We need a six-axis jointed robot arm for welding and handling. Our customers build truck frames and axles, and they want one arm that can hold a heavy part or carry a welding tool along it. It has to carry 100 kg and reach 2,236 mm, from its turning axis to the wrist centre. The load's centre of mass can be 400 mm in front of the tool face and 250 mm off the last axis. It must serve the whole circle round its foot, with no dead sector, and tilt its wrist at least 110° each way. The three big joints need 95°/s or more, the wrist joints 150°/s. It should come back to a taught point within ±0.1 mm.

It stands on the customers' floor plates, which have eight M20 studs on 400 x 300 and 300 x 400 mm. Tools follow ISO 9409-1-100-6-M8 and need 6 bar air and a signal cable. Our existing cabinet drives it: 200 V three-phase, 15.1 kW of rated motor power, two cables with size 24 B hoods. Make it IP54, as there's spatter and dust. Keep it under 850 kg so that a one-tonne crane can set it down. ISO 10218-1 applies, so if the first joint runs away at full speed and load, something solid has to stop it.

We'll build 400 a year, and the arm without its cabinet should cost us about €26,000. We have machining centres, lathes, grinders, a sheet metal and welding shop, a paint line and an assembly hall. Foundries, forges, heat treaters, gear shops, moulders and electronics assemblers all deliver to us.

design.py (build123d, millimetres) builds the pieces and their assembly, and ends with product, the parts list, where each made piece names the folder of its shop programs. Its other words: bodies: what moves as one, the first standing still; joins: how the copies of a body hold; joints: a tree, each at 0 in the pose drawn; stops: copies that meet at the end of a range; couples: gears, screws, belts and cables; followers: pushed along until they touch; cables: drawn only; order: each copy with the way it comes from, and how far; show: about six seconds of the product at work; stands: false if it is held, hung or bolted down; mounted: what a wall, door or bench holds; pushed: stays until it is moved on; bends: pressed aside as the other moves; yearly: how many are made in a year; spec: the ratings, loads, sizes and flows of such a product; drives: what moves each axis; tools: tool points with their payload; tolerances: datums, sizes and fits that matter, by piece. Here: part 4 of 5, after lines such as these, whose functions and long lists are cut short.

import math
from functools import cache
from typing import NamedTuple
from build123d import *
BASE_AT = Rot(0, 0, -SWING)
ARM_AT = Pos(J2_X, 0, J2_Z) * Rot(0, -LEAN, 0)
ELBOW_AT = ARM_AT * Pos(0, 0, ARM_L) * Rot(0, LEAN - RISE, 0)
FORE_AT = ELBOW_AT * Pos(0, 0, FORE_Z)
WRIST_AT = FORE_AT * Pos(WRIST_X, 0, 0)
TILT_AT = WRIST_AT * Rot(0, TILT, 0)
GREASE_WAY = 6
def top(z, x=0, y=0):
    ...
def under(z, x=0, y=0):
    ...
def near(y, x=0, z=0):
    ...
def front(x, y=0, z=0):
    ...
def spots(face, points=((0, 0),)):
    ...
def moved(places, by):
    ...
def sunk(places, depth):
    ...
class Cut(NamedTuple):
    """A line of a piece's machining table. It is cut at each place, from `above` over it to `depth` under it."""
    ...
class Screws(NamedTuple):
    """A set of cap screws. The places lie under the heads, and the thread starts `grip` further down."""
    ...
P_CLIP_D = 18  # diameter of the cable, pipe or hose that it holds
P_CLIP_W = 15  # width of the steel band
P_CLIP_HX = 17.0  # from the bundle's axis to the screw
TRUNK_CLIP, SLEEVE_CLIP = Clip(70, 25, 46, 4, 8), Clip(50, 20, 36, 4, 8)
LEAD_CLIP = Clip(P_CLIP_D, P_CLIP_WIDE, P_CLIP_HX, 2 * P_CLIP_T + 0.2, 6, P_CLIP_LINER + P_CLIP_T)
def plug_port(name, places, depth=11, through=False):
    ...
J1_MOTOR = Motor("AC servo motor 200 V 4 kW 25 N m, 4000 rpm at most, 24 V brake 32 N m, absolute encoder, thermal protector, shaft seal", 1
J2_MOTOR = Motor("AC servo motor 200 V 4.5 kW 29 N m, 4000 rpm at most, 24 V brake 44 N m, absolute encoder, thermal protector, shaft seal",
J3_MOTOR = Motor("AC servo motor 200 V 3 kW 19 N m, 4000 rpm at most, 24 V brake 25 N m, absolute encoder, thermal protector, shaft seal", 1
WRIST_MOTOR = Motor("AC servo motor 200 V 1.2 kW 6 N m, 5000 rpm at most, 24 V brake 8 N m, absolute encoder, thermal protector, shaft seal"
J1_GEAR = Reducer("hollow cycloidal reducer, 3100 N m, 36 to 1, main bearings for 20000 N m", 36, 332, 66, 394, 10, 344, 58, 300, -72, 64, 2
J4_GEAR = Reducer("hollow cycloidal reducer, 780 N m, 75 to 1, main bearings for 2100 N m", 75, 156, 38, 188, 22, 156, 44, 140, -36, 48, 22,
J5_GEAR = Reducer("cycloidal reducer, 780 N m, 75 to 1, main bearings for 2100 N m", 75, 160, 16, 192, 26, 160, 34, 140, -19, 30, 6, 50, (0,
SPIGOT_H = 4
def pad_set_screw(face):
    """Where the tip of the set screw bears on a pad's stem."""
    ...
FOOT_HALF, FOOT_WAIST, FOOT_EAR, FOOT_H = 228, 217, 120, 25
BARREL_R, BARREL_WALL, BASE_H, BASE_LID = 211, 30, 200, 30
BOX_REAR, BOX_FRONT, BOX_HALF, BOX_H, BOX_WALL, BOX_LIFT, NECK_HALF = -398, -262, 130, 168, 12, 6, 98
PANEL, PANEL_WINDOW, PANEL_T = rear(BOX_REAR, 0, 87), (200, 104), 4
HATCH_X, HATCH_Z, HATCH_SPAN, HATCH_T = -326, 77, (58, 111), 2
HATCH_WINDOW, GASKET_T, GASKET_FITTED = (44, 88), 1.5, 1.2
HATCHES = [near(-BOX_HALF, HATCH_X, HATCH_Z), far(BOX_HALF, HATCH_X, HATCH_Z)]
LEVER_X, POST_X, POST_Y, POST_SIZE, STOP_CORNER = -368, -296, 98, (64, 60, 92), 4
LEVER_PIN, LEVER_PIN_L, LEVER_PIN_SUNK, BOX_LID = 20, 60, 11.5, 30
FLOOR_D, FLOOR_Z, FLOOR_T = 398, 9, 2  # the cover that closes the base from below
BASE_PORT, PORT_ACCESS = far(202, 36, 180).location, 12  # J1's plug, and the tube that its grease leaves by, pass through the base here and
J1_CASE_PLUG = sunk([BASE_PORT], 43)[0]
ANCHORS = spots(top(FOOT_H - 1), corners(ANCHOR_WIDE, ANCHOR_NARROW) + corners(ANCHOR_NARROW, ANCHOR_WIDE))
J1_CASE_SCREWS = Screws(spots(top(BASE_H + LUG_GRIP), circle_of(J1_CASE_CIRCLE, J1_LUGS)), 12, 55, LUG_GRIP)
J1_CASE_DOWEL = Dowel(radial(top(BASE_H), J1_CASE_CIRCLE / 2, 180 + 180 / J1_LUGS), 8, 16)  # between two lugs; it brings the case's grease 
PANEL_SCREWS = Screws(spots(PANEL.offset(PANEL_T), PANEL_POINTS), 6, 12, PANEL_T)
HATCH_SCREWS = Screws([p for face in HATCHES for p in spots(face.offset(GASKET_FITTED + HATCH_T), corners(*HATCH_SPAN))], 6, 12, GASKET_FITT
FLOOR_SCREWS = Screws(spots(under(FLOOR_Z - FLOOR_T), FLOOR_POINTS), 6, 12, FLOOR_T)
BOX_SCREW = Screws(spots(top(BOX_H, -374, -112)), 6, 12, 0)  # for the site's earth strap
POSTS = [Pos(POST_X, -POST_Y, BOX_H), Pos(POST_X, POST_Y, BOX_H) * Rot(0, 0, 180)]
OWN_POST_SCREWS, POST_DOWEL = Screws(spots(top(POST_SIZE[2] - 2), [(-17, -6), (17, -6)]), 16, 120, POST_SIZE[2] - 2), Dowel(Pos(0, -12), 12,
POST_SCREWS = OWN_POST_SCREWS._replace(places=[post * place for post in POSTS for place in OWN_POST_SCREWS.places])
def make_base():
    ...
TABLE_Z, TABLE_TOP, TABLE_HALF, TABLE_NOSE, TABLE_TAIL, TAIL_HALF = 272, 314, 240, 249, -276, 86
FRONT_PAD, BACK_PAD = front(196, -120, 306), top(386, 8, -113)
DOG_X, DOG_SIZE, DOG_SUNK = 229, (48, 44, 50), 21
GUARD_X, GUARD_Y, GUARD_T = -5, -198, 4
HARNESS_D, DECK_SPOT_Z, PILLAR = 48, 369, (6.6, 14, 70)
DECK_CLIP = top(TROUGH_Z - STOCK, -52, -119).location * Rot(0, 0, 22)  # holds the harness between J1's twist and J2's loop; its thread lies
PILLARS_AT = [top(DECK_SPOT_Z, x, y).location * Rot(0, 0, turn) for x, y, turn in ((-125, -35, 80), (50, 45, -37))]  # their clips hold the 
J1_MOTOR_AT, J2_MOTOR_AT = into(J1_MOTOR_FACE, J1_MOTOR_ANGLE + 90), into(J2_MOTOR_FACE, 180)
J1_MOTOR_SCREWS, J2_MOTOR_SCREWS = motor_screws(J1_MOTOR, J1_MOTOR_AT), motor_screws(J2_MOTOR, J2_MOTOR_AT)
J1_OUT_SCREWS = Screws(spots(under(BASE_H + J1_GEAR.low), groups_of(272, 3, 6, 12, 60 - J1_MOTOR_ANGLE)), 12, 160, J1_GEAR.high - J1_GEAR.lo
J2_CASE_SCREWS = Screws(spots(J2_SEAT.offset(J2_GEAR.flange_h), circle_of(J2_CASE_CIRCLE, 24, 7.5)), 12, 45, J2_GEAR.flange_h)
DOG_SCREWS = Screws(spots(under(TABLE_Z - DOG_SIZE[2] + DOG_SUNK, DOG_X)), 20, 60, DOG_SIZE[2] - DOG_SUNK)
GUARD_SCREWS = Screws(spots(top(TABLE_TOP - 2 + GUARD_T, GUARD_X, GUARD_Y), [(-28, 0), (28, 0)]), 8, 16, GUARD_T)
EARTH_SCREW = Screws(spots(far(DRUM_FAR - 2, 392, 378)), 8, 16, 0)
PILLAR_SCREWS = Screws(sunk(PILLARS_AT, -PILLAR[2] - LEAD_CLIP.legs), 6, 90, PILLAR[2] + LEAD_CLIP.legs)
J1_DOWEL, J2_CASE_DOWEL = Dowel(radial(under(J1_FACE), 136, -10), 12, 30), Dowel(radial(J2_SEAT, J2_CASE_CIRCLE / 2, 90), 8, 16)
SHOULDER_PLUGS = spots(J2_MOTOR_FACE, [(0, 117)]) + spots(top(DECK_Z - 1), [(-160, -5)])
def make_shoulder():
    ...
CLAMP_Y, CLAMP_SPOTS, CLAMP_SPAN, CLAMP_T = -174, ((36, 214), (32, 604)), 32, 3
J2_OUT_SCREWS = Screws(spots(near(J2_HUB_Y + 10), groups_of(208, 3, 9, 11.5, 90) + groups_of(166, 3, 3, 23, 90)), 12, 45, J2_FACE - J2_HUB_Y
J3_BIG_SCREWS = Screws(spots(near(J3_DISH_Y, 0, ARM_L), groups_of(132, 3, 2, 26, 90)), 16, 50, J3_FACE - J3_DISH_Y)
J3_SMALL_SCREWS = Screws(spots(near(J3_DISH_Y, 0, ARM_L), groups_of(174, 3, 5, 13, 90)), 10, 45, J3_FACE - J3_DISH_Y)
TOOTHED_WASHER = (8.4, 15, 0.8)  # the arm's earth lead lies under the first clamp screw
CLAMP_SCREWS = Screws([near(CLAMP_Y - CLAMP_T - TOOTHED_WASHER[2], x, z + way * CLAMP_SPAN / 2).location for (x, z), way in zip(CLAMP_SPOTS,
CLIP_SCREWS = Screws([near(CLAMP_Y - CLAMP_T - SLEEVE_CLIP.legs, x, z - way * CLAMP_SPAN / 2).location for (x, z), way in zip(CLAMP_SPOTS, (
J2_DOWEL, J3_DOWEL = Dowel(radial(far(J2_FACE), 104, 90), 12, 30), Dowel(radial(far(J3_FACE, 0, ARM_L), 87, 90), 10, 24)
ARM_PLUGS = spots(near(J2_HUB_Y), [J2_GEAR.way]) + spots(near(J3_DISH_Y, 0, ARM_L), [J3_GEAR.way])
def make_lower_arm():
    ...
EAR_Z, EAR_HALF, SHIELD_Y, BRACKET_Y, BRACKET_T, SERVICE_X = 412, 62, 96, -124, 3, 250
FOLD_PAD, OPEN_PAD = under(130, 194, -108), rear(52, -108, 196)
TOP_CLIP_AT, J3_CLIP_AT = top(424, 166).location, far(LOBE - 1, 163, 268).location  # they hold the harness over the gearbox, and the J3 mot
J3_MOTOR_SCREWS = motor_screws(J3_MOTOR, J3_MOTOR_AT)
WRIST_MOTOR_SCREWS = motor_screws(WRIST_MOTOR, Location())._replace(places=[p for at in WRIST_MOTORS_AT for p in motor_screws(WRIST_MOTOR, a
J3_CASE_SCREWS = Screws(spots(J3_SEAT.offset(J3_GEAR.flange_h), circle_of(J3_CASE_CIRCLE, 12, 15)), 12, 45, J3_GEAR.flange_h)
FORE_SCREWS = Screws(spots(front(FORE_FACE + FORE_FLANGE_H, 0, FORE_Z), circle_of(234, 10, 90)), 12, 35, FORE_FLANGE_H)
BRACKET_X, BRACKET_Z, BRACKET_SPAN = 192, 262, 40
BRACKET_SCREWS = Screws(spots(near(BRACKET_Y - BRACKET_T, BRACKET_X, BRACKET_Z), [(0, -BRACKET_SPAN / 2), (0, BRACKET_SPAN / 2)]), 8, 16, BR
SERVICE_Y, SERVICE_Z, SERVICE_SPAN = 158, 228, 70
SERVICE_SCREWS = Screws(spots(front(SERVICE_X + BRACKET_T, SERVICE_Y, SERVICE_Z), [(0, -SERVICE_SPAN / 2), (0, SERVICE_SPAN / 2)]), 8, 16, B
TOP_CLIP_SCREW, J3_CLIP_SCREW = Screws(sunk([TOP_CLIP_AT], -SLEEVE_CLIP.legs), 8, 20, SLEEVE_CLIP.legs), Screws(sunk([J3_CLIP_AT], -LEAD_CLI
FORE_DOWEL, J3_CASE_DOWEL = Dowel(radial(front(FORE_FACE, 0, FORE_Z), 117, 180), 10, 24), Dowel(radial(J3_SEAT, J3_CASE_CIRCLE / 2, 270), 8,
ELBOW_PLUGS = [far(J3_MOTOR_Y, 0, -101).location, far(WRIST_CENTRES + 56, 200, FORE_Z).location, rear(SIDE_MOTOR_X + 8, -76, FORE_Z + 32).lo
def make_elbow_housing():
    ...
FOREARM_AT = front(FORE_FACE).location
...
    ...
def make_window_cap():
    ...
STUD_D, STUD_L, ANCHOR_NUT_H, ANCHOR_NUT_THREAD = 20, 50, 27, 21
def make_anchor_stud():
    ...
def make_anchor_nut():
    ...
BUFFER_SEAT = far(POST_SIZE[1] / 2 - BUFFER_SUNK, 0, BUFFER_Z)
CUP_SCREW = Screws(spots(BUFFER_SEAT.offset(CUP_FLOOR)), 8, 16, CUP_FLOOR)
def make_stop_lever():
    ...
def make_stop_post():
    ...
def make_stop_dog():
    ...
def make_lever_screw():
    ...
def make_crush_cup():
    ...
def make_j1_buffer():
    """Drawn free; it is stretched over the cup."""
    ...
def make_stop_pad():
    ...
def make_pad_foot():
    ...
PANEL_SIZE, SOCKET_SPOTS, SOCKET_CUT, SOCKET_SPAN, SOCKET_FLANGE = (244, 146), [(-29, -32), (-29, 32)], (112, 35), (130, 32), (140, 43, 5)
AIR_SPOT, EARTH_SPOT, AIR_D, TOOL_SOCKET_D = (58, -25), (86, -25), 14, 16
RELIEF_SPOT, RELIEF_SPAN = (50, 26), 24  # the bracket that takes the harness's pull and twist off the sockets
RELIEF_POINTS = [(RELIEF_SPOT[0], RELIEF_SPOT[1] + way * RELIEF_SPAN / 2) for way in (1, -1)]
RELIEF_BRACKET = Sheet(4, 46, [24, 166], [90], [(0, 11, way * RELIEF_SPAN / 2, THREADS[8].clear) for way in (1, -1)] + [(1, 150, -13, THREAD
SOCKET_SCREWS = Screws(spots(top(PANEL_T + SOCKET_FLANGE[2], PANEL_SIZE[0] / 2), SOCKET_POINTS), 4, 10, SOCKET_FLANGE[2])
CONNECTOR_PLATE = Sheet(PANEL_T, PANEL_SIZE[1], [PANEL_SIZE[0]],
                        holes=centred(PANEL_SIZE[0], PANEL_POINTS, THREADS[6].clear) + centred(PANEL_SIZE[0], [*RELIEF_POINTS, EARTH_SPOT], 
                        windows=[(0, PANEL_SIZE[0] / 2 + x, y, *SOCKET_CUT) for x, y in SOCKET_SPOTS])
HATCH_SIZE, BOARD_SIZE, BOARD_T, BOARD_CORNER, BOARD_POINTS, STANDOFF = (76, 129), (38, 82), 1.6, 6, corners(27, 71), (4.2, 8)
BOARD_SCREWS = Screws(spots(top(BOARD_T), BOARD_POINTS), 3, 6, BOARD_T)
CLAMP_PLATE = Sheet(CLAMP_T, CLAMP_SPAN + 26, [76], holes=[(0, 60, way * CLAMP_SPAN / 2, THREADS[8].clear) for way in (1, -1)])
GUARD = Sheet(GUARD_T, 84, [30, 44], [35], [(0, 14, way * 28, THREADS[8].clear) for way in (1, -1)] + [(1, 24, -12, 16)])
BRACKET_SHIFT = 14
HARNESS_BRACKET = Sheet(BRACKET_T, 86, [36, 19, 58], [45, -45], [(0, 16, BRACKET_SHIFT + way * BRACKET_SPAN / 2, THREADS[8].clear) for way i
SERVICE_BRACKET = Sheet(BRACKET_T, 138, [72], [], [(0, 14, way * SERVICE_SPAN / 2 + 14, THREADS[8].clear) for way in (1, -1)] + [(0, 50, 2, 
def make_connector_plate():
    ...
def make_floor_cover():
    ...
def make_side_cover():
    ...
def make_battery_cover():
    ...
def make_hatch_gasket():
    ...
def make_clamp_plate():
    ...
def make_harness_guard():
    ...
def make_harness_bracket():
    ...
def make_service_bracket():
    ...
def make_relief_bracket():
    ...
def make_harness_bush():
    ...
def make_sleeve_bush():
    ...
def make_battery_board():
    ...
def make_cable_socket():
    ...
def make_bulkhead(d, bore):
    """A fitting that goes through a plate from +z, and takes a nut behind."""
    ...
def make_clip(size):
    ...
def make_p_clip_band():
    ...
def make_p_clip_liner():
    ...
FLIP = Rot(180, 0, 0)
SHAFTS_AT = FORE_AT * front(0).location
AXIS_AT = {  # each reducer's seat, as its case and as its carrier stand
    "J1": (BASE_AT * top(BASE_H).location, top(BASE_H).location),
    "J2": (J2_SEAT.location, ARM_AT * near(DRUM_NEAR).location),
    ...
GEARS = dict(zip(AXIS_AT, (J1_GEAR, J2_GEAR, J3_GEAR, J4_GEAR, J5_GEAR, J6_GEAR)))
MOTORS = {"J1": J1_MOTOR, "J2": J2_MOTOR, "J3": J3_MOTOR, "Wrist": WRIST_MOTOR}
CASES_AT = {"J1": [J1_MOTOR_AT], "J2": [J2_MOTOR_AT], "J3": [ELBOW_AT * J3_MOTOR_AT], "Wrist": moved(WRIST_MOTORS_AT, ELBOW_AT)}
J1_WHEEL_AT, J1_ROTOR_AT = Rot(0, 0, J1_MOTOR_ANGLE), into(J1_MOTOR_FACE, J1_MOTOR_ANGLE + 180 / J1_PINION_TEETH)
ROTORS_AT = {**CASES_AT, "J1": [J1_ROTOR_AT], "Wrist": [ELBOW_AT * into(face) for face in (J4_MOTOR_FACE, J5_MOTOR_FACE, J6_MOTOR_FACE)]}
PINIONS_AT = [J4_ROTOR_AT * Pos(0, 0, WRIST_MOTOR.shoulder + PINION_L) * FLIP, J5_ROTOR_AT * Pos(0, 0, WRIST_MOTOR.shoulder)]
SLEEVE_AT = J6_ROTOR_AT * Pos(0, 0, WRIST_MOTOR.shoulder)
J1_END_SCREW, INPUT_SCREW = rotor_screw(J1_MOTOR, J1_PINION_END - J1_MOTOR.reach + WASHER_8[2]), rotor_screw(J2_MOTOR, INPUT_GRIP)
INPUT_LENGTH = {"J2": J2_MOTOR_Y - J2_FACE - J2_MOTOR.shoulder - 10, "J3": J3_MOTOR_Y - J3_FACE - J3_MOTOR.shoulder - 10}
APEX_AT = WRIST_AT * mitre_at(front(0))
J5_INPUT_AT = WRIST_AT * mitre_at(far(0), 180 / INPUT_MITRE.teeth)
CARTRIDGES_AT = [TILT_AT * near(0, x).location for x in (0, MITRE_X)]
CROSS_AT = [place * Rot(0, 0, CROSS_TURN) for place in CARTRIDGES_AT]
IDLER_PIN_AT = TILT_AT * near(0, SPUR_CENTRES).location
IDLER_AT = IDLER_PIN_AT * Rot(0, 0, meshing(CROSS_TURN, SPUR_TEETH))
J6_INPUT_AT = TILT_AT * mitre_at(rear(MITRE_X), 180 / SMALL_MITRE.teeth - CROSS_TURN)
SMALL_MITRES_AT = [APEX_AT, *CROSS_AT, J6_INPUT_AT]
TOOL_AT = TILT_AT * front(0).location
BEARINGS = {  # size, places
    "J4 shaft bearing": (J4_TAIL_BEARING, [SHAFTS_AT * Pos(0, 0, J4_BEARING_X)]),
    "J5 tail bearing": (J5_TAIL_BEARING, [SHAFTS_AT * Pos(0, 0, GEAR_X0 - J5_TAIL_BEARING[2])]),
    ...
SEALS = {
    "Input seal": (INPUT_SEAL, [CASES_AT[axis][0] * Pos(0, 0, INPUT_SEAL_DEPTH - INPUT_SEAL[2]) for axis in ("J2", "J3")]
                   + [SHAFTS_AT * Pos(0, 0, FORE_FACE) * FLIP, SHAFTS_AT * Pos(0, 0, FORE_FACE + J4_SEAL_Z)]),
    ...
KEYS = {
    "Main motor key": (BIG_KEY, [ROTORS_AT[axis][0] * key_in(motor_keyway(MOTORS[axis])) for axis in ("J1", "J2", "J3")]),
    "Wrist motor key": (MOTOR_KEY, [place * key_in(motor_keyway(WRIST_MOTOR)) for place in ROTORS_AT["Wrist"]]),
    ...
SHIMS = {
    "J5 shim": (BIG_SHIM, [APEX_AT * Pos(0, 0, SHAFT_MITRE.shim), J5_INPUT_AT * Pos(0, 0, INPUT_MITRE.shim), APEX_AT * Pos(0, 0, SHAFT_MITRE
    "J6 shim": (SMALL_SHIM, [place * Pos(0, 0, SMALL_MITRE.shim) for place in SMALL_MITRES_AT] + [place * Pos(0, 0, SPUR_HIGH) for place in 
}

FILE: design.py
CIRCLIPS = {
    "J4 circlip": (CIRCLIP_50, [SHAFTS_AT * Pos(0, 0, J4_WHEEL_X - CIRCLIP_50.thick)]),
    "J5 circlip": (CIRCLIP_35, [APEX_AT * Pos(0, 0, SHAFT_MITRE.circlip), J5_INPUT_AT * Pos(0, 0, INPUT_MITRE.circlip)]),
    "J6 circlip": (CIRCLIP_15, [place * Pos(0, 0, SPUR.low) * FLIP for place in CROSS_AT]),
}

OUTPUT_DOWELS = {"J1": J1_DOWEL, "J2": J2_DOWEL.on(ARM_AT), "J3": J3_DOWEL.on(ARM_AT), "J4": J4_DOWEL.on(SHAFTS_AT), "J5": J5_DOWEL.on(WRIST_AT), "J6": J6_DOWEL.on(TOOL_AT)}
CASE_DOWELS = {"J1": J1_CASE_DOWEL.on(BASE_AT), "J2": J2_CASE_DOWEL, "J3": J3_CASE_DOWEL.on(ELBOW_AT), "J4": J4_CASE_DOWEL.on(FORE_AT * FOREARM_AT), "J6": J6_CASE_DOWEL.on(TILT_AT)}  # J5's uneven screws clock its case
M6_OVER = 0.012  # the middle of tolerance m6 on a 12 mm pin
DOWELS = {
    "Main dowel": [OUTPUT_DOWELS["J1"], OUTPUT_DOWELS["J2"]],
    "Post dowel": [POST_DOWEL.on(BASE_AT * post) for post in POSTS],
    "Case dowel": [CASE_DOWELS[axis] for axis in ("J1", "J2", "J3")],
    "Elbow dowel": [OUTPUT_DOWELS["J3"], FORE_DOWEL.on(ELBOW_AT)],
    "Wrist dowel": [OUTPUT_DOWELS["J4"], OUTPUT_DOWELS["J5"]],
    "Flange dowel": [OUTPUT_DOWELS["J6"], CASE_DOWELS["J4"], CASE_DOWELS["J6"]],
}
GEAR_SCREWS = MITRE_SCREW._replace(places=[place * MITRE_SCREW.places[0] for place in SMALL_MITRES_AT] + [IDLER_PIN_AT * IDLER_PIN_SCREW.places[0]])
SET_SCREWS_AT = [place * set_screw_at(WRIST_MOTOR.shaft, PINION_SET, 8) for place in PINIONS_AT] + [SLEEVE_AT * set_screw_at(WRIST_MOTOR.shaft, SLEEVE_SET, 8)]

PADS = [(Location(), FRONT_PAD), (Location(), BACK_PAD), (ELBOW_AT, FOLD_PAD), (ELBOW_AT, OPEN_PAD)]
PAD_SCREW_L = 20
ANCHOR_NUTS_AT = sunk(moved(ANCHORS, BASE_AT), -2 * WASHER_20[2])
STUDS_AT = sunk(moved(ANCHORS, BASE_AT), FOOT_H - 1)
POSTS_AT = moved(POSTS, BASE_AT)
BUFFERS_AT = [place * BUFFER_SEAT.location for place in POSTS_AT]
FLOOR_AT = BASE_AT * under(FLOOR_Z).location
LEVER_AT = BASE_AT * Pos(LEVER_X, 0, BOX_H)
PLATE_AT = BASE_AT * PANEL.location * Pos(-PANEL_SIZE[0] / 2, 0)
SOCKETS_AT = moved(spots(PANEL.offset(PANEL_T), SOCKET_SPOTS), BASE_AT)
GASKETS_AT = [BASE_AT * face.location * Pos(-HATCH_SIZE[0] / 2, 0) for face in HATCHES]
COVERS_AT = sunk(GASKETS_AT, -GASKET_FITTED)
INSIDE_COVER = BASE_AT * HATCHES[1].offset(GASKET_FITTED + HATCH_T).location * FLIP
BOARD_AT = INSIDE_COVER * Pos(0, 0, STANDOFF[1])
GUARD_AT = top(TABLE_TOP - 2, GUARD_X, GUARD_Y).location * Rot(0, 0, -90) * Pos(-GUARD.holes[0][1], 0)
CLAMPS_AT = [ARM_AT * near(CLAMP_Y, x - CLAMP_PLATE.holes[0][1], z).location for x, z in CLAMP_SPOTS]
BRACKET_AT = ELBOW_AT * near(BRACKET_Y, BRACKET_X, BRACKET_Z).location * Rot(0, 0, 180) * Pos(-HARNESS_BRACKET.holes[0][1], -BRACKET_SHIFT)
SERVICE_AT = ELBOW_AT * front(SERVICE_X, SERVICE_Y - SERVICE_BRACKET.holes[0][1], SERVICE_Z - 14).location
ELBOW_CLIP_AT = BRACKET_AT * HARNESS_BRACKET.on_top(HARNESS_BRACKET.holes[-1]) * Rot(0, 0, 147)
RELIEF_AT = BASE_AT * front(BOX_REAR, RELIEF_SPOT[0] - RELIEF_BRACKET.holes[0][1], PANEL.origin.Z - RELIEF_SPOT[1]).location
BASE_CLIP_AT = RELIEF_AT * RELIEF_BRACKET.on_top(RELIEF_BRACKET.holes[-1]) * Rot(0, 0, -90)
CLIPS_AT = sunk(CLIP_SCREWS.on(ARM_AT).places, SLEEVE_CLIP.legs) + [ELBOW_CLIP_AT, ELBOW_AT * TOP_CLIP_AT, DECK_CLIP]
LEAD_CLIPS_AT = [screw * Pos(-P_CLIP_HX, 0) for screw in (*sunk(PILLARS_AT, -PILLAR[2]), ELBOW_AT * J3_CLIP_AT)]
# The middle of each stack of bushes; z runs with the leads, and each is turned as they come to it.
TRUNK_GRIPS = [Pos(0, 0, TUBE_HIGH - TRUNK_BUSHES * BUSH_T / 2), BASE_CLIP_AT * TRUNK_CLIP.eye]
SLEEVE_GRIPS = [place * SLEEVE_CLIP.eye * Rot(over, 0, turn) for place, over, turn in zip(CLIPS_AT, (0, 0, 0, 0, 180), (180, 180, 180, 195, 110))]
RELIEF_SCREWS_AT, EARTH_STUD_AT = moved(spots(PANEL.offset(PANEL_T), RELIEF_POINTS), BASE_AT), BASE_AT * PANEL.offset(PANEL_T).location * Pos(*EARTH_SPOT)
DOWELS_AT = moved(spots(front(NECK_END + NECK_DOWEL_IN - NECK_DOWEL[1]), NECK_DOWEL_POINTS), WRIST_AT)
AIR_AT = [PLATE_AT * CONNECTOR_PLATE.on_top(CONNECTOR_PLATE.holes[-1]), SERVICE_AT * SERVICE_BRACKET.on_top(SERVICE_BRACKET.holes[-2])]
TOOL_SOCKET_AT = SERVICE_AT * SERVICE_BRACKET.on_top(SERVICE_BRACKET.holes[-1])
NUT_8, THIN_NUT = (8, 13, 6.8), 4


def behind(place, thick):
    """Where a nut stands on the other side of a plate."""
    return place * Pos(0, 0, -thick) * FLIP


CLIP_NUTS_AT = [behind(ELBOW_CLIP_AT, BRACKET_T), behind(BASE_CLIP_AT, RELIEF_BRACKET.thick), *(behind(place, PANEL_T + RELIEF_BRACKET.thick) for place in RELIEF_SCREWS_AT)]
# Each gear room has a plug to fill it by and one that is taken out meanwhile, to let the old grease go.
J4_CASE_PLUG = front(J4_GEAR.flange / 2 - 1, 0, J4_GEAR.flange_h / 2).location
GREASE_PLUGS = [*SHOULDER_PLUGS, *moved(ARM_PLUGS, ARM_AT), *moved(ELBOW_PLUGS, ELBOW_AT), FORE_AT * FOREARM_AT * BELL_PLUG, AXIS_AT["J4"][0] * J4_CASE_PLUG, WRIST_AT * WRIST_PLUG_AT,
                *moved([TILT_PLUG, J5_SEAT.offset(COVER_TOP).location, *GEAR_COVER_PLUGS], TILT_AT), TOOL_AT * FLANGE_PLUG, BASE_AT * J1_CASE_PLUG]
TOOTHED_WASHERS_AT = sunk(CLAMP_SCREWS.on(ARM_AT).places, TOOTHED_WASHER[2]) + [behind(EARTH_STUD_AT, PANEL_T)]

MOTORS_AT = [(MOTORS[kind], place) for kind, places in CASES_AT.items() for place in places]
LONG_PLUG, MAIN_PLUG, WRIST_PLUG, SIGNAL_PLUG = (J1_MOTOR.plug, 94), (J2_MOTOR.plug, 50), (WRIST_MOTOR.plug, 40), (ENCODER_PLUG, 30, False)
POWER_PLUGS = [LONG_PLUG, MAIN_PLUG, MAIN_PLUG, WRIST_PLUG, WRIST_PLUG, WRIST_PLUG]
POWER_PLUGS_AT = [place * power_socket(motor) * Rot(0, 0, angle) for (motor, place), angle in zip(MOTORS_AT, (130, 0, -90, 90, 0, 180))]
SIGNAL_PLUGS_AT = [place * encoder_socket(motor) for motor, place in MOTORS_AT]

PAINTED_SCREWS = {
    "J1 case screw": J1_CASE_SCREWS.on(BASE_AT),
    "J2 case screw": J2_CASE_SCREWS,
    "J3 case screw": J3_CASE_SCREWS.on(ELBOW_AT),
    "J4 case screw": J4_CASE_SCREWS.on(FORE_AT),
    "J6 case screw": J6_CASE_SCREWS.on(TILT_AT),
}
SCREWS = {
    **PAINTED_SCREWS,
    "Post screw": POST_SCREWS.on(BASE_AT),
    "Cup screw": CUP_SCREW._replace(places=[post * CUP_SCREW.places[0] for post in POSTS_AT]),
    "Plate screw": PANEL_SCREWS.on(BASE_AT),
    "Socket screw": SOCKET_SCREWS.on(PLATE_AT),
    "Floor screw": FLOOR_SCREWS.on(BASE_AT),
    "Base earth screw": BOX_SCREW.on(BASE_AT),
    "Side cover screw": HATCH_SCREWS.on(BASE_AT),
    "Board screw": BOARD_SCREWS.on(BOARD_AT),
    "J1 output screw": J1_OUT_SCREWS,
    "J1 wheel screw": J1_WHEEL_SCREWS.on(J1_WHEEL_AT),
    "J1 pinion screw": J1_END_SCREW.on(J1_ROTOR_AT),
    "Main motor screw": J1_MOTOR_SCREWS._replace(places=J1_MOTOR_SCREWS.places + J2_MOTOR_SCREWS.places + J3_MOTOR_SCREWS.on(ELBOW_AT).places),
    "Input gear screw": INPUT_SCREW._replace(places=[ROTORS_AT[axis][0] * INPUT_SCREW.places[0] for axis in ("J2", "J3")]),
    "Dog screw": DOG_SCREWS,
    "Earth screw": EARTH_SCREW,
    "Bracket screw": GUARD_SCREWS._replace(places=GUARD_SCREWS.places + CLAMP_SCREWS.on(ARM_AT).places + moved(BRACKET_SCREWS.places + SERVICE_SCREWS.places, ELBOW_AT)),
    "Clip screw": CLIP_SCREWS._replace(places=sunk(CLIPS_AT, -SLEEVE_CLIP.legs) + RELIEF_SCREWS_AT + sunk([BASE_CLIP_AT], -TRUNK_CLIP.legs)),
    "Pillar screw": PILLAR_SCREWS,
    "J3 clip screw": J3_CLIP_SCREW.on(ELBOW_AT),
    "Earth stud": Screws([EARTH_STUD_AT], 8, 16, PANEL_T),
    "J2 output screw": J2_OUT_SCREWS.on(ARM_AT),
    "J3 inner screw": J3_BIG_SCREWS.on(ARM_AT),
    "J3 outer screw": J3_SMALL_SCREWS.on(ARM_AT),
    "Forearm screw": FORE_SCREWS.on(ELBOW_AT),
    "Wrist motor screw": WRIST_MOTOR_SCREWS.on(ELBOW_AT),
    "Collar screw": COLLAR_SCREWS.on(SHAFTS_AT),
    "Neck screw": NECK_SCREWS.on(WRIST_AT),
    "J5 output screw": J5_OUT_SCREWS.on(WRIST_AT),
    "J5 case screw": J5_CASE_SCREWS.on(TILT_AT),
    "Cartridge screw": CARTRIDGE_SCREWS.on(TILT_AT),
    "Gear cover screw": GEAR_COVER_SCREWS.on(TILT_AT),
    "Gear screw": GEAR_SCREWS,
    "Flange screw": FLANGE_SCREWS.on(TOOL_AT),
}
CASE_SCREWS = {axis: SCREWS[f"{axis} case screw"].seen_from(case) for axis, (case, _) in AXIS_AT.items()}
OUTPUT_SCREWS = {"J1": ["J1 output screw"], "J2": ["J2 output screw"], "J3": ["J3 inner screw", "J3 outer screw"], "J4": ["Collar screw"], "J5": ["J5 output screw"], "J6": ["Flange screw"]}
OUTPUT_RECESS = {"J4": COLLAR_PILOT, "J6": FLANGE_SPIGOT}
J1_PORTS = moved([J1_CASE_PLUG], Pos(0, 0, -BASE_H))
CASE_CUTS = {
    "J1": [Cut("grease spot face", "sink", J1_PORTS, PORT_ACCESS, above=5), Cut("grease way", "drill", J1_PORTS, GREASE_WAY, 17), plug_port("grease port", J1_PORTS, PLUG_L + 1)],
    "J4": [Cut("grease spot face", "sink", [J4_CASE_PLUG], 13, above=2), Cut("grease way", "drill", [J4_CASE_PLUG], GREASE_WAY, 25), plug_port("grease port", [J4_CASE_PLUG])],
}


def carrier_cuts(axis):
    sets = [SCREWS[name].seen_from(AXIS_AT[axis][1]) for name in OUTPUT_SCREWS[axis]]
    cuts = [screws.holes("output holes") if axis in ("J1", "J5") else screws.threads("output threads") for screws in sets]
    dowel = OUTPUT_DOWELS[axis].seen_from(AXIS_AT[axis][1])
    cuts += [dowel.hole("dowel hole"), sets[0].sinks("counterbores", J5_HEADS_SUNK)] if axis == "J5" else [dowel.slot("dowel slot")]
    return cuts + [Cut("recess", "seat", spots(top(GEARS[axis].high)), OUTPUT_RECESS[axis], SPIGOT_H)] if axis in OUTPUT_RECESS else cuts


def placed(piece, places):
    return [place * piece for place in places]


def stacked(grips, count):
    return [grip * Pos(0, 0, (k - count / 2) * BUSH_T) for grip in grips for k in range(count)]


def screws(name):
    return placed(make_cap_screw(SCREWS[name].d, SCREWS[name].length), SCREWS[name].places)


def dowels(name, over=0):
    return [dowel.place * Pos(0, 0, -dowel.length / 2) * make_dowel(dowel.d + over, dowel.length) for dowel in DOWELS[name]]


def reducer_case(axis):
    slot = [CASE_DOWELS[axis].seen_from(AXIS_AT[axis][0]).slot("dowel slot")] if axis in CASE_DOWELS else []
    return AXIS_AT[axis][0] * make_reducer_case(GEARS[axis], CASE_SCREWS[axis], CASE_CUTS.get(axis, []) + slot, start=10 * (axis == "J5"))


def reducer_carrier(axis):
    """Through the open centre of J5's and J6's, a post backs the input shaft while its mitre is pressed on."""
    return AXIS_AT[axis][1] * make_reducer_carrier(GEARS[axis], carrier_cuts(axis), hollow=axis not in ("J2", "J3"))


def main_bearings(axis):
    return placed(make_main_bearing(GEARS[axis]), [AXIS_AT[axis][0] * Pos(0, 0, z) for z in inside_of(GEARS[axis]).bearings])


def output_seal(axis):
    """J1's lies above its grease, so that its lip looks down."""
    inside = inside_of(GEARS[axis])
    place = Pos(0, 0, inside.seal + inside.seal_w) * FLIP if axis == "J1" else Pos(0, 0, inside.seal)
    return AXIS_AT[axis][0] * place * make_reducer_seal(GEARS[axis])


def floor_seal():
    """The J1 reducer stands over the open base, and is sealed below too."""
    return AXIS_AT["J1"][0] * Pos(0, 0, -J1_GEAR.back) * make_reducer_seal(J1_GEAR)


def discs(axis):
    return placed(make_cycloid_disc(GEARS[axis]), [AXIS_AT[axis][1] * Pos(0, 0, z) for z in inside_of(GEARS[axis]).discs])


def cranks(axis):
    return placed(make_crank(GEARS[axis]), [AXIS_AT[axis][1] * Pos(*at) for at in inside_of(GEARS[axis]).cranks])


def motor_parts(kind, make):
    return placed(make(MOTORS[kind]), (ROTORS_AT if make is make_motor_rotor else CASES_AT)[kind])


def motor_bearing_pairs(kind):
    return placed(make_motor_bearing(MOTORS[kind]), [place * at for place in CASES_AT[kind] for at in motor_bearings(MOTORS[kind])])


def parts(table, name, make):
    size, places = table[name]
    return placed(make(size), places)


if __name__ == "__main__":
    assembly = Compound(
        children=[
            BASE_AT * make_base(),  # Base-1
            *placed(make_washer(WASHER_20), [BASE_AT * place * Pos(0, 0, k * WASHER_20[2]) for k in (0, 1) for place in ANCHORS]),  # Anchor washer
            *placed(make_stop_post(), POSTS_AT),  # Stop post
            *placed(make_crush_cup(), BUFFERS_AT),  # Crush cup
            *screws("Cup screw"),  # Cup screw
            *placed(make_j1_buffer(), BUFFERS_AT),  # J1 buffer
            LEVER_AT * make_stop_lever(),  # Stop lever-1
            LEVER_AT * Pos(0, 0, -LEVER_PIN_SUNK) * make_lever_screw(),  # Lever screw-1
            PLATE_AT * make_connector_plate(),  # Connector plate-1
            RELIEF_AT * make_relief_bracket(),  # Relief bracket-1
            *screws("Earth stud"),  # Earth stud
            behind(EARTH_STUD_AT, PANEL_T + TOOTHED_WASHER[2]) * make_nut(*NUT_8),  # Earth nut-1
            *placed(make_washer(TOOTHED_WASHER), TOOTHED_WASHERS_AT),  # Toothed washer
            *screws("Base earth screw"),  # Base earth screw
            FLOOR_AT * make_floor_cover(),  # Floor cover-1
            *screws("Floor screw"),  # Floor screw
            SOCKETS_AT[0] * make_cable_socket(),  # Power socket-1
            SOCKETS_AT[1] * make_cable_socket(),  # Signal socket-1
            *placed(make_hatch_gasket(), GASKETS_AT),  # Hatch gasket
            COVERS_AT[0] * make_side_cover(),  # Side cover-1
            COVERS_AT[1] * make_battery_cover(),  # Battery cover-1
            *placed(make_washer((3, *STANDOFF)), [INSIDE_COVER * Pos(*point) for point in BOARD_POINTS]),  # Standoff
            BOARD_AT * make_battery_board(),  # Battery board-1
            *placed(make_anchor_stud(), STUDS_AT),  # Anchor stud
            *placed(make_anchor_nut(), ANCHOR_NUTS_AT),  # Anchor nut
            *screws("Post screw"),  # Post screw
            *screws("Plate screw"),  # Plate screw
            *screws("Socket screw"),  # Socket screw
            *screws("Side cover screw"),  # Side cover screw
            *screws("Board screw"),  # Board screw
            reducer_case("J1"),  # J1 reducer case-1
            reducer_carrier("J1"),  # J1 reducer carrier-1
            *main_bearings("J1"),  # J1 main bearing
            output_seal("J1"),  # J1 output seal-1
            floor_seal(),  # J1 output seal-2
            *discs("J1"),  # J1 cycloid disc
            *cranks("J1"),  # J1 crank
            J1_WHEEL_AT * make_j1_input(),  # J1 reducer input-1
            J1_WHEEL_AT * make_j1_wheel(),  # J1 wheel-1
            *motor_parts("J1", make_motor_case),  # J1 motor case
            *motor_parts("J1", make_motor_stator),  # J1 motor stator
            *motor_parts("J1", make_motor_rotor),  # J1 motor rotor
            *motor_parts("J1", make_motor_brake),  # J1 motor brake
            *motor_parts("J1", make_motor_encoder),  # J1 motor encoder
            *motor_bearing_pairs("J1"),  # J1 motor bearing
            J1_ROTOR_AT * make_j1_pinion(),  # J1 pinion-1
            J1_ROTOR_AT * Pos(0, 0, J1_PINION_END) * make_washer(WASHER_8),  # Pinion washer-1
            make_shoulder(),  # Shoulder-1
            make_cable_tube(),  # Cable tube-1
            *placed(make_harness_bush(), stacked(TRUNK_GRIPS, TRUNK_BUSHES)),  # Harness bush
            under(TABLE_Z, DOG_X).location * make_stop_dog(),  # Stop dog-1
            GUARD_AT * make_harness_guard(),  # Harness guard-1
            *screws("J1 case screw"),  # J1 case screw
            *screws("J1 output screw"),  # J1 output screw
            *screws("J1 wheel screw"),  # J1 wheel screw
            *screws("J1 pinion screw"),  # J1 pinion screw
            *screws("Dog screw"),  # Dog screw
            *screws("Earth screw"),  # Earth screw
            reducer_case("J2"),  # J2 reducer case-1
            reducer_carrier("J2"),  # J2 reducer carrier-1
            *main_bearings("J2"),  # J2 main bearing
            output_seal("J2"),  # J2 output seal-1
            *discs("J2"),  # J2 cycloid disc
            *cranks("J2"),  # J2 crank
            J2_MOTOR_AT * make_input_gear(J2_MOTOR, INPUT_LENGTH["J2"]),  # J2 reducer input-1
            *motor_parts("J2", make_motor_case),  # J2 motor case
            *motor_parts("J2", make_motor_stator),  # J2 motor stator
            *motor_parts("J2", make_motor_rotor),  # J2 motor rotor
            *motor_parts("J2", make_motor_brake),  # J2 motor brake
            *motor_parts("J2", make_motor_encoder),  # J2 motor encoder
            *motor_bearing_pairs("J2"),  # J2 motor bearing
            ARM_AT * make_lower_arm(),  # Lower arm-1
            *placed(make_clamp_plate(), CLAMPS_AT),  # Clamp plate
            *screws("J2 case screw"),  # J2 case screw
            *screws("J2 output screw"),  # J2 output screw
            reducer_case("J3"),  # J3 reducer case-1
            reducer_carrier("J3"),  # J3 reducer carrier-1
            *main_bearings("J3"),  # J3 main bearing
            output_seal("J3"),  # J3 output seal-1
            *discs("J3"),  # J3 cycloid disc
            *cranks("J3"),  # J3 crank
            ROTORS_AT["J3"][0] * make_input_gear(J3_MOTOR, INPUT_LENGTH["J3"]),  # J3 reducer input-1
            *motor_parts("J3", make_motor_case),  # J3 motor case
            *motor_parts("J3", make_motor_stator),  # J3 motor stator
            *motor_parts("J3", make_motor_rotor),  # J3 motor rotor
            *motor_parts("J3", make_motor_brake),  # J3 motor brake
            *motor_parts("J3", make_motor_encoder),  # J3 motor encoder
            *motor_bearing_pairs("J3"),  # J3 motor bearing
            ELBOW_AT * make_elbow_housing(),  # Elbow housing-1
            BRACKET_AT * make_harness_bracket(),  # Harness bracket-1
            SERVICE_AT * make_service_bracket(),  # Service bracket-1
            *screws("J3 case screw"),  # J3 case screw
            *screws("J3 inner screw"),  # J3 inner screw
            *screws("J3 outer screw"),  # J3 outer screw
            *screws("Main motor screw"),  # Main motor screw
            *screws("Input gear screw"),  # Input gear screw
            *motor_parts("Wrist", make_motor_case),  # Wrist motor case
            *motor_parts("Wrist", make_motor_stator),  # Wrist motor stator
            *motor_parts("Wrist", make_motor_rotor),  # Wrist motor rotor
            *motor_parts("Wrist", make_motor_brake),  # Wrist motor brake
            *motor_parts("Wrist", make_motor_encoder),  # Wrist motor encoder
            *motor_bearing_pairs("Wrist"),  # Wrist motor bearing
            *placed(make_wrist_pinion(), PINIONS_AT),  # Wrist pinion
            SLEEVE_AT * make_coupling_sleeve(),  # Coupling sleeve-1
            *placed(make_set_screw(6, 8), SET_SCREWS_AT),  # Hub set screw
            FORE_AT * FOREARM_AT * make_forearm(),  # Forearm-1
            SHAFTS_AT * make_j4_wheel(),  # J4 wheel-1
            SHAFTS_AT * make_j5_wheel(),  # J5 wheel-1
            SHAFTS_AT * make_j4_shaft(),  # J4 shaft-1

            SHAFTS_AT * Pos(0, 0, O_RING_X) * make_o_ring(*O_RING),  # J4 shaft O-ring-1
            SHAFTS_AT * make_j5_shaft(),  # J5 shaft-1
            SHAFTS_AT * make_j6_shaft(),  # J6 shaft-1
            *parts(CIRCLIPS, "J4 circlip", make_circlip),  # J4 circlip
            *parts(CIRCLIPS, "J5 circlip", make_circlip),  # J5 circlip
            *parts(CIRCLIPS, "J6 circlip", make_circlip),  # J6 circlip
            *parts(SHIMS, "J5 shim", make_washer),  # J5 shim
            *parts(SHIMS, "J6 shim", make_washer),  # J6 shim
            reducer_case("J4"),  # J4 reducer case-1
            reducer_carrier("J4"),  # J4 reducer carrier-1
            *main_bearings("J4"),  # J4 main bearing
            output_seal("J4"),  # J4 output seal-1
            *discs("J4"),  # J4 cycloid disc
            *cranks("J4"),  # J4 crank
            SHAFTS_AT * make_j4_input(),  # J4 reducer input-1
            SHAFTS_AT * make_wrist_collar(),  # Wrist collar-1
            WRIST_AT * make_wrist_housing(),  # Wrist housing-1
            APEX_AT * Pos(0, 0, WRIST_NOSE) * make_window_cap(),  # Window cap-1
            *screws("Wrist motor screw"),  # Wrist motor screw
            *screws("Forearm screw"),  # Forearm screw
            *screws("J4 case screw"),  # J4 case screw
            *screws("Collar screw"),  # Collar screw
            *screws("Neck screw"),  # Neck screw
            *placed(make_dowel(*NECK_DOWEL), DOWELS_AT),  # Neck dowel
            *dowels("Main dowel"),  # Main dowel
            *dowels("Post dowel", M6_OVER),  # Post dowel
            *dowels("Case dowel"),  # Case dowel
            *dowels("Elbow dowel"),  # Elbow dowel
            *dowels("Wrist dowel"),  # Wrist dowel
            *dowels("Flange dowel"),  # Flange dowel
            reducer_case("J5"),  # J5 reducer case-1
            reducer_carrier("J5"),  # J5 reducer carrier-1
            *main_bearings("J5"),  # J5 main bearing
            output_seal("J5"),  # J5 output seal-1
            *discs("J5"),  # J5 cycloid disc
            *cranks("J5"),  # J5 crank
            J5_INPUT_AT * make_j5_input(),  # J5 reducer input-1
            TILT_AT * J5_SEAT.offset(COVER_FLOOR).location * make_washer(TAIL_BEARING),  # J5 input bearing-1
            APEX_AT * make_j5_shaft_mitre(),  # J5 shaft mitre-1
            J5_INPUT_AT * make_j5_input_mitre(),  # J5 input mitre-1
            TILT_AT * make_tilting_body(),  # Tilting body-1
            TILT_AT * J5_SEAT.location * make_j5_cover(),  # J5 cover-1
            TILT_AT * make_gear_cover(),  # Gear cover-1
            *placed(make_bearing_cartridge(), CARTRIDGES_AT),  # Bearing cartridge
            *placed(make_cross_shaft(), CROSS_AT),  # Cross shaft
            *placed(make_cheek_gear(), CROSS_AT),  # Cheek gear
            IDLER_PIN_AT * make_idler_pin(),  # Idler pin-1
            IDLER_AT * make_idler_gear(),  # Idler gear-1
            *placed(make_j6_mitre_gear(), SMALL_MITRES_AT),  # J6 mitre gear
            *placed(make_washer(WASHER_6), sunk(GEAR_SCREWS.places, WASHER_6[2])),  # Gear washer
            reducer_case("J6"),  # J6 reducer case-1
            reducer_carrier("J6"),  # J6 reducer carrier-1
            *main_bearings("J6"),  # J6 main bearing
            output_seal("J6"),  # J6 output seal-1
            *discs("J6"),  # J6 cycloid disc
            *cranks("J6"),  # J6 crank
            J6_INPUT_AT * make_j6_input(),  # J6 reducer input-1
            TOOL_AT * make_tool_flange(),  # Tool flange-1
            *screws("J5 output screw"),  # J5 output screw
            *screws("J5 case screw"),  # J5 case screw
            *screws("Cartridge screw"),  # Cartridge screw
            *screws("Gear cover screw"),  # Gear cover screw
            *screws("Gear screw"),  # Gear screw
            *screws("J6 case screw"),  # J6 case screw
            *screws("Flange screw"),  # Flange screw
            *parts(BEARINGS, "J4 shaft bearing", make_inner_ring),  # J4 shaft bearing inner ring
            *parts(BEARINGS, "J4 shaft bearing", make_outer_ring),  # J4 shaft bearing outer ring
            *parts(BEARINGS, "J5 tail bearing", make_inner_ring),  # J5 tail bearing inner ring
            *parts(BEARINGS, "J5 tail bearing", make_outer_ring),  # J5 tail bearing outer ring
            *parts(BEARINGS, "J5 head bearing", make_inner_ring),  # J5 head bearing inner ring
            *parts(BEARINGS, "J5 head bearing", make_outer_ring),  # J5 head bearing outer ring
            *parts(BEARINGS, "Support bearing", make_inner_ring),  # Support bearing inner ring
            *parts(BEARINGS, "Support bearing", make_outer_ring),  # Support bearing outer ring
            *parts(BEARINGS, "Steady bearing", make_inner_ring),  # Steady bearing inner ring
            *parts(BEARINGS, "Steady bearing", make_outer_ring),  # Steady bearing outer ring
            *parts(BEARINGS, "J6 shaft bearing", make_inner_ring),  # J6 shaft bearing inner ring
            *parts(BEARINGS, "J6 shaft bearing", make_ball_cage),  # J6 shaft bearing cage
            *parts(BEARINGS, "J6 shaft bearing", make_open_ring),  # J6 shaft bearing outer ring
            *parts(BEARINGS, "Small bearing", make_inner_ring),  # Small bearing inner ring
            *parts(BEARINGS, "Small bearing", make_outer_ring),  # Small bearing outer ring
            *parts(SEALS, "Input seal", make_seal),  # Input seal
            *parts(SEALS, "Tube seal", make_seal),  # Tube seal
            *parts(SEALS, "Collar seal", make_seal),  # Collar seal
            *parts(SEALS, "Support seal", make_seal),  # Support seal
            *parts(KEYS, "Main motor key", make_key),  # Main motor key
            *parts(KEYS, "Wrist motor key", make_key),  # Wrist motor key
            *parts(KEYS, "Sleeve key", make_key),  # Sleeve key
            *parts(KEYS, "Wheel key", make_key),  # Wheel key
            *parts(KEYS, "Tube key", make_key),  # Tube key
            *parts(KEYS, "Gear key", make_key),  # Gear key
            *placed(make_pad_foot(), [frame * face.location for frame, face in PADS]),  # Stop pad foot
            *placed(make_stop_pad(), [frame * face.location for frame, face in PADS]),  # Stop pad
            *placed(make_set_screw(8, PAD_SCREW_L), [frame * pad_set_screw(face) * Pos(0, 0, PAD_SCREW_L) for frame, face in PADS]),  # Pad set screw
            *placed(make_grease_plug(), GREASE_PLUGS),  # Grease plug
            *placed(make_clip(SLEEVE_CLIP), CLIPS_AT),  # Harness clip
            *placed(make_sleeve_bush(), stacked(SLEEVE_GRIPS, SLEEVE_BUSHES)),  # Sleeve bush
            BASE_CLIP_AT * make_clip(TRUNK_CLIP),  # Trunk clip-1
            *placed(make_washer(PILLAR), PILLARS_AT),  # Pillar
            *placed(make_p_clip_band(), LEAD_CLIPS_AT),  # Lead clip
            *placed(make_p_clip_liner(), LEAD_CLIPS_AT),  # Lead clip liner
            *screws("Pillar screw"),  # Pillar screw
            *screws("J3 clip screw"),  # J3 clip screw
            *placed(make_nut(*NUT_8), CLIP_NUTS_AT),  # Clip nut
            *screws("Bracket screw"),  # Bracket screw
            *screws("Clip screw"),  # Clip screw
            *placed(make_bulkhead(AIR_D, 8), AIR_AT),  # Air union
            *placed(make_nut(AIR_D, AIR_D + 3, THIN_NUT), [behind(AIR_AT[0], PANEL_T), behind(AIR_AT[1], BRACKET_T)]),  # Air union nut
            TOOL_SOCKET_AT * make_bulkhead(TOOL_SOCKET_D, 8),  # Tool socket-1
            behind(TOOL_SOCKET_AT, BRACKET_T) * make_nut(TOOL_SOCKET_D, TOOL_SOCKET_D + 3, THIN_NUT),  # Tool socket nut-1
            POWER_PLUGS_AT[0] * make_plug(*LONG_PLUG),  # J1 power plug-1
            *placed(make_plug(*MAIN_PLUG), POWER_PLUGS_AT[1:3]),  # Main power plug
            *placed(make_plug(*WRIST_PLUG), POWER_PLUGS_AT[3:]),  # Wrist power plug
            *placed(make_plug(*SIGNAL_PLUG), SIGNAL_PLUGS_AT),  # Encoder plug
        ]
    )


# ---- The product
PAINT, BLACK_PAINT, BLACK, STEEL = "#e9e6cf paint", "black paint", "blackened steel", "bright steel"
IRON, CAST_ALLOY, ALLOY, GEAR_STEEL, SHAFT_STEEL, PLATE = "ductile iron", "aluminium A356", "aluminium 6061-T6", "case-hardening steel 16MnCr5", "alloy steel 42CrMo4", "mild steel S235"
# The aluminium castings are solution-treated and aged to T6 before they are machined.
MADE = {
    (IRON, PAINT): ["Base", "Shoulder", "Lower arm"],
    (CAST_ALLOY, PAINT): ["Elbow housing", "Forearm", "Wrist housing", "Tilting body"],
    (ALLOY, PAINT): ["Wrist collar", "J5 cover", "Gear cover"],
    (GEAR_STEEL, STEEL): ["J1 pinion", "J1 wheel", "Wrist pinion", "J4 wheel", "J5 wheel", "J5 shaft mitre", "J5 input mitre", "J6 mitre gear", "Cheek gear", "Idler gear"],
    (SHAFT_STEEL, STEEL): ["J4 shaft", "J5 shaft", "J6 shaft", "Cross shaft", "Idler pin", "Coupling sleeve"],
    ("steel C45", STEEL): ["Bearing cartridge", "Cable tube"],
    ("steel C45", BLACK): ["Tool flange", "Stop dog"],
    (PLATE, PAINT): ["Stop post", "Side cover", "Battery cover", "Harness guard", "Harness bracket"],
    (PLATE, "zinc steel"): ["Clamp plate", "Connector plate", "Relief bracket", "Floor cover"],
    (PLATE, BLACK_PAINT): ["Service bracket"],
    (SHAFT_STEEL, BLACK_PAINT): ["Stop lever"],
    ("FR4", "green"): ["Battery board"],
    ("rubber", "black rubber"): ["Harness bush", "Hatch gasket", "Sleeve bush"],
    (PLATE, BLACK): ["Crush cup"],
    ("TPU", "#d9cc6a plastic"): ["J1 buffer"],
}
MOTOR_PARTS = {"case": (ALLOY, BLACK_PAINT), "stator": ("copper", "copper"), "rotor": (SHAFT_STEEL, STEEL), "brake": (PLATE, "zinc steel"), "encoder": ("PC", "grey plastic"), "bearing": ("bearing steel 100Cr6", STEEL)}
MOTOR_GRAMS = {"J1": (7500, 12700, 8100, 4400, 160, 170), "J2": (10900, 17400, 8900, 2000, 200, 170), "J3": (5200, 5900, 5400, 1400, 150, 170), "Wrist": (2200, 2400, 1900, 650, 130, 80)}
REDUCER_PARTS = ["reducer case", "reducer carrier", "reducer input", "main bearing", "cycloid disc", "crank", "output seal"]
REDUCER_GRAMS = {
    "J1": (18200, 39600, 9400, 1130, 7400, 510, 80),
    "J2": (9000, 23300, 2150, 630, 4950, 450, 60),
    "J3": (8100, 14400, 1820, 460, 2830, 230, 40),
    "J4": (3100, 4500, 1650, 220, 940, 45, 20),
    "J5": (3050, 3050, 850, 150, 610, 52, 12),
    "J6": (2400, 2280, 245, 105, 400, 37, 10),
}
# Short screws, those that turn or are struck, and those whose holes go through to grease or to the weather, have thread lock.
LOCKED = {name for name, set_ in SCREWS.items() if set_.grip < set_.d} | {"J1 wheel screw", "Input gear screw", "Post screw", "Dog screw", "Pillar screw", "Socket screw", "Cartridge screw", "Gear screw"}
LEAD_CLIP_NAME = f"P-clip {P_CLIP_D} mm, band {P_CLIP_W} wide, rubber-lined steel, M{LEAD_CLIP.screw}"
BEARING_NAMES = {"J4 shaft bearing": "6010-2RS", "J5 tail bearing": "6809-2RS", "J5 head bearing": "6907-2RS", "Support bearing": "6911-2RS", "Steady bearing": "6803-2RS", "J6 shaft bearing": "6902-2RS"}


def point(frame, *at):
    return [round(v, 3) for v in (frame * Pos(*at)).position]


def way(frame, direction=(0, 0, 1)):
    return [round(v, 6) for v in (frame * Pos(direction)).position - frame.position]


def some(name, *numbers):
    return [f"{name}-{k}" for k in numbers]


def first(*names):
    return [f"{name}-1" for name in names]


def every(*names):
    return [copy for name in names for copy in some(name, *range(1, len(SCREWS[name].places) + 1))]


def thread(male, d, pitch, place, depth):
    return {"male": male, "d": d, "pitch": pitch, "from": point(place), "to": point(place, 0, 0, -depth)}


def threads_of(cuts):
    return [thread(False, cut.d, cut.pitch, place, cut.depth) for cut in cuts if cut.kind == "tap" for place in cut.places]


def bought(name, material, finish, grams, threads=()):
    return {"bought": name, "material": material, "finish": finish, "grams": round(grams, 1), **({"threads": list(threads)} if threads else {})}


def sizes(size):
    return " x ".join(map(str, size))


def ring_grams(size, density):
    return density * math.pi / 4000 * (size[1] ** 2 - size[0] ** 2) * size[2]


def plug_piece(name, plug, finish):
    return bought(name, ALLOY, finish, plug[0] * plug[1] / 14, [thread(False, plug[0] - 6, 1, Location(), PLUG_THREAD_L)])


def motor_threads(motor, part):
    if part == "case":
        return [thread(True, d - 6, 1, socket, PLUG_THREAD_L + 2) for socket, d in ((power_socket(motor), motor.plug), (encoder_socket(motor), ENCODER_PLUG))]
    return threads_of([rotor_screw(motor, 5).threads("")]) if part == "rotor" and motor.shaft > 30 else []


REDUCER_THREADS = {**{f"{axis} reducer carrier": threads_of(carrier_cuts(axis)) for axis in GEARS}, **{f"{axis} reducer case": threads_of(cuts) for axis, cuts in CASE_CUTS.items()},
                   "J1 reducer input": threads_of([J1_WHEEL_SCREWS.threads("")]), "J6 reducer input": threads_of([MITRE_SCREW.threads("")])}
PIECES = {
    **{name: {"folder": name.lower().replace(" ", "_"), "material": material, "finish": finish} for (material, finish), names in MADE.items() for name in names},
    **{f"{kind} motor {part}": bought(motor.name, *MOTOR_PARTS[part], grams, motor_threads(motor, part)) for kind, motor in MOTORS.items() for part, grams in zip(MOTOR_PARTS, MOTOR_GRAMS[kind])},
    **{f"{axis} {part}": bought(f"{axis} {gear.name}", *(("rubber NBR", "black rubber") if "seal" in part else (SHAFT_STEEL, PAINT if "case" in part else STEEL)), grams, REDUCER_THREADS.get(f"{axis} {part}", ()))
       for axis, gear in GEARS.items() for part, grams in zip(REDUCER_PARTS, REDUCER_GRAMS[axis])},
    **{name: {"bought": f"ISO4762 M{set_.d}x{set_.length} 12.9" + " thread lock" * (name in LOCKED), "finish": PAINT if name in PAINTED_SCREWS else BLACK} for name, set_ in SCREWS.items()},
    **{f"{name} {side} ring": bought(f"deep groove ball bearing {number}, {sizes(BEARINGS[name][0])}", "bearing steel 100Cr6", STEEL, ring_grams(BEARINGS[name][0], density))
       for name, number in BEARING_NAMES.items() for side, density in (("inner", 1.8), ("outer", 3.6))},
    "J6 shaft bearing cage": bought(f"deep groove ball bearing 6902-2RS, {sizes(SMALL_BEARING)}", "bearing steel 100Cr6", STEEL, 4),
    "J5 input bearing": bought(f"J5 {J5_GEAR.name}", "bearing steel 100Cr6", STEEL, 11),
    **{f"Small bearing {side} ring": {"bought": "BEARING 6902"} for side in ("inner", "outer")},
    **{name: bought(f"rotary shaft seal {sizes(size)}, type A, fkm", "rubber FKM", "black rubber", ring_grams(size, 1.9)) for name, (size, _) in SEALS.items()},
    **{name: bought(f"parallel key DIN6885 A {sizes(key[:3])}, steel C45", "steel C45", STEEL, key.width * key.height * key.length / 135) for name, (key, _) in KEYS.items()},
    **{name: bought(f"shaft circlip DIN 471 {sizes(clip[:2])}, groove {sizes(clip[2:4])}", "spring steel", "blackened spring steel", clip.shaft * clip.back * clip.thick / 50) | {"flexible": True} for name, (clip, _) in CIRCLIPS.items()},
    **{name: bought(f"shim ring {sizes(size)}, steel, DIN 988", PLATE, STEEL, ring_grams(size, 7.85)) for name, (size, _) in SHIMS.items()},
    **{name: {"bought": f"ISO2338 {pins[0].d}x{pins[0].length}"} for name, pins in DOWELS.items() if name != "Post dowel"},
    "Post dowel": bought(f"hardened dowel pin {POST_DOWEL.d} m6 x {POST_DOWEL.length}, steel, ISO 8734", "bearing steel 100Cr6", STEEL, 28),
    "J4 shaft O-ring": {"bought": f"ORING {O_RING[0]}x{O_RING[1]}"},
    "Toothed washer": bought("toothed lock washer DIN 6797 A 8.4", "spring steel", "zinc steel", 0.6),
    "Anchor washer": {"bought": "ISO7089 M20", "finish": "zinc steel"},
    "Anchor stud": bought("threaded weld stud M20 x 50, ISO 13918", PLATE, BLACK, 120, [thread(True, STUD_D, 2.5, Pos(0, 0, STUD_L), STUD_L - FOOT_H)]),
    "Anchor nut": bought("round hexagon socket nut M20, class 10", SHAFT_STEEL, BLACK, 75, [thread(False, STUD_D, 2.5, Pos(0, 0, ANCHOR_NUT_THREAD), ANCHOR_NUT_THREAD)]),
    "Gear washer": bought("large or penny washer ISO7093 M6, 18 x 1.6, zinc steel", PLATE, "zinc steel", 2.8),
    "Pinion washer": bought("shaft end washer 8.4 x 40 x 3", PLATE, BLACK, 28),
    "Hub set screw": {"bought": "ISO4026 M6x8 thread lock"},
    "Pad set screw": {"bought": f"ISO4026 M8x{PAD_SCREW_L} thread lock", "finish": BLACK},
    "Clip nut": {"bought": "ISO4032 M8"},
    "Earth nut": {"bought": "ISO4032 M8"},
    "Neck dowel": {"bought": f"ISO2338 {NECK_DOWEL[0]}x{NECK_DOWEL[1]}"},
    "Standoff": {"bought": f"STANDOFF M3x{STANDOFF[1]}"},
    "Lever screw": bought(f"shoulder screw {LEVER_PIN} x {LEVER_PIN_L}, M16, ISO 7379, 12.9, thread lock", SHAFT_STEEL, BLACK, 250, [thread(True, 16, 2, Location(), 22)]),
    "Grease plug": bought("taper screw plug DIN906 M10x1, steel, hexagon socket 5", PLATE, BLACK, 3.9, [thread(True, PLUG_D, 1, Location(), PLUG_L)]),
    "Stop pad": bought("urethane stop buffer 66 x 48 on a steel stem", "TPU", "#e6dc86 plastic", 170),
    "Stop pad foot": bought("urethane stop buffer 66 x 48 on a steel stem", PLATE, PAINT, 190),
    "Window cap": bought("sealing end cap 80 x 8, nbr on a steel core", "rubber NBR", PAINT, 50),
    **{name: bought(f"P-clip {clip.bore} mm, band {clip.width} wide, rubber-lined steel, M{clip.screw}", PLATE, "zinc steel", grams)
       for name, clip, grams in (("Harness clip", SLEEVE_CLIP, 45), ("Trunk clip", TRUNK_CLIP, 80))},
    "Lead clip": bought(LEAD_CLIP_NAME, "zinc steel", "zinc steel", 12.4),
    "Lead clip liner": bought(LEAD_CLIP_NAME, "rubber", "black rubber", 2.5) | {"flexible": True},
    "Pillar": bought(f"round spacer M6 x {PILLAR[2]}, bore {PILLAR[0]}, outside {PILLAR[1]}, zinc steel", PLATE, "zinc steel", ring_grams(PILLAR, 7.85)),
    "Power socket": bought("rectangular connector size 24 B, panel housing, six modules: 9 contacts 40 A, 70 A peak, 690 V; 20 contacts 16 A; 12 brake contacts; earth", "aluminium A380", "grey paint", 360),
    "Signal socket": bought("rectangular connector size 24 B, panel housing, 108 signal contacts 10 A 250 V", "aluminium A380", "grey paint", 320),
    "Air union": bought("push-in bulkhead union M14x1, 8 mm tube, 10 bar", "brass C360", "black plastic", 25, [thread(True, AIR_D, 1, Location(), 18)]),
    "Air union nut": bought("thin nut M14x1", "brass C360", "nickel", 4, [thread(False, AIR_D, 1, Pos(0, 0, THIN_NUT), THIN_NUT)]),
    "Tool socket": bought("circular connector M12 A, 8 pins, panel thread M16x1.5, 30 V, 2 A", "brass C360", "black plastic", 25, [thread(True, TOOL_SOCKET_D, 1.5, Location(), 18)]),
    "Tool socket nut": bought("thin nut M16x1.5", "brass C360", "nickel", 5, [thread(False, TOOL_SOCKET_D, 1.5, Pos(0, 0, THIN_NUT), THIN_NUT)]),
    "J1 power plug": plug_piece("keyed motor plug size 24, long angled shell, 6 poles, 70 A", LONG_PLUG, BLACK_PAINT),
    "Main power plug": plug_piece("keyed motor plug size 24, angled, 6 poles, 70 A", MAIN_PLUG, BLACK_PAINT),
    "Wrist power plug": plug_piece("keyed motor plug size 16, angled, 6 poles, 23 A", WRIST_PLUG, "grey paint"),
    "Encoder plug": plug_piece("keyed encoder plug, straight, 10 poles", SIGNAL_PLUG, BLACK_PAINT),
}


def case_side(axis):
    return first(f"{axis} reducer case", f"{axis} output seal") + some(f"{axis} main bearing", 1, 2)


def carrier_side(axis):
    return first(f"{axis} reducer carrier") + some(f"{axis} cycloid disc", 1, 2) + some(f"{axis} crank", *range(1, GEARS[axis].posts[0] + 1))


def reducer(axis, with_input=True):
    return case_side(axis) + carrier_side(axis) + first(f"{axis} reducer input") * with_input


def stator_side(kind, k=1):
    return [f"{kind} motor {part}-{k}" for part in ("case", "stator", "brake", "encoder")] + some(f"{kind} motor bearing", 2 * k - 1, 2 * k)


def motor(kind, k=1):
    return stator_side(kind, k) + some(f"{kind} motor rotor", k)


def bearing(name, k=1):
    return [f"{name} inner ring-{k}", f"{name} outer ring-{k}"]


def pad(*numbers):
    return [copy for name in ("Stop pad foot", "Stop pad", "Pad set screw") for copy in some(name, *numbers)]


def held_mitre(k):
    return [f"{name}-{k}" for name in ("J6 shim", "J6 mitre gear", "Gear washer", "Gear screw")]


def lead_clip(k):
    return [f"Lead clip-{k}", f"Lead clip liner-{k}"]


def clipped(*numbers):
    return [copy for k in numbers for copy in (f"Harness clip-{k}", f"Clip screw-{k}", *some("Sleeve bush", 2 * k - 1, 2 * k))]


def cross_shaft(k):
    return [*some("Cross shaft", k), *some("Cheek gear", k), *held_mitre(k + 1), *some("J6 shim", k + 4), *some("J6 circlip", k), *some("Gear key", 2 * k, 2 * k + 1), *some("Small bearing inner ring", 2 * k - 1, 2 * k)]


BODIES = {
    "base": first("Base"),
    "stop lever": first("Stop lever"),
    "shoulder": [*first("Shoulder", "Cable tube", "Tube seal", "Stop dog", "Harness guard", "Input seal", "J1 power plug", "Main power plug"), *carrier_side("J1"), *case_side("J2"), *stator_side("J1"), *stator_side("J2"), *pad(1, 2),
                 *every("J1 output screw", "J2 case screw", "Dog screw", "Earth screw"), *some("Main motor screw", *range(1, 9)), *some("Bracket screw", 1, 2), *some("Grease plug", 1, 2), *some("Encoder plug", 1, 2),
                 "Main dowel-1", "Case dowel-2", *some("Harness bush", 1, 2, 3), *clipped(5), *some("Pillar", 1, 2), *lead_clip(1), *lead_clip(2), *every("Pillar screw")],
    "J1 wheel": first("J1 reducer input", "J1 wheel") + every("J1 wheel screw"),
    "J1 rotor": first("J1 motor rotor", "J1 pinion", "Main motor key", "Pinion washer", "J1 pinion screw"),
    "J2 rotor": first("J2 motor rotor", "J2 reducer input", "Input gear screw") + some("Main motor key", 2),
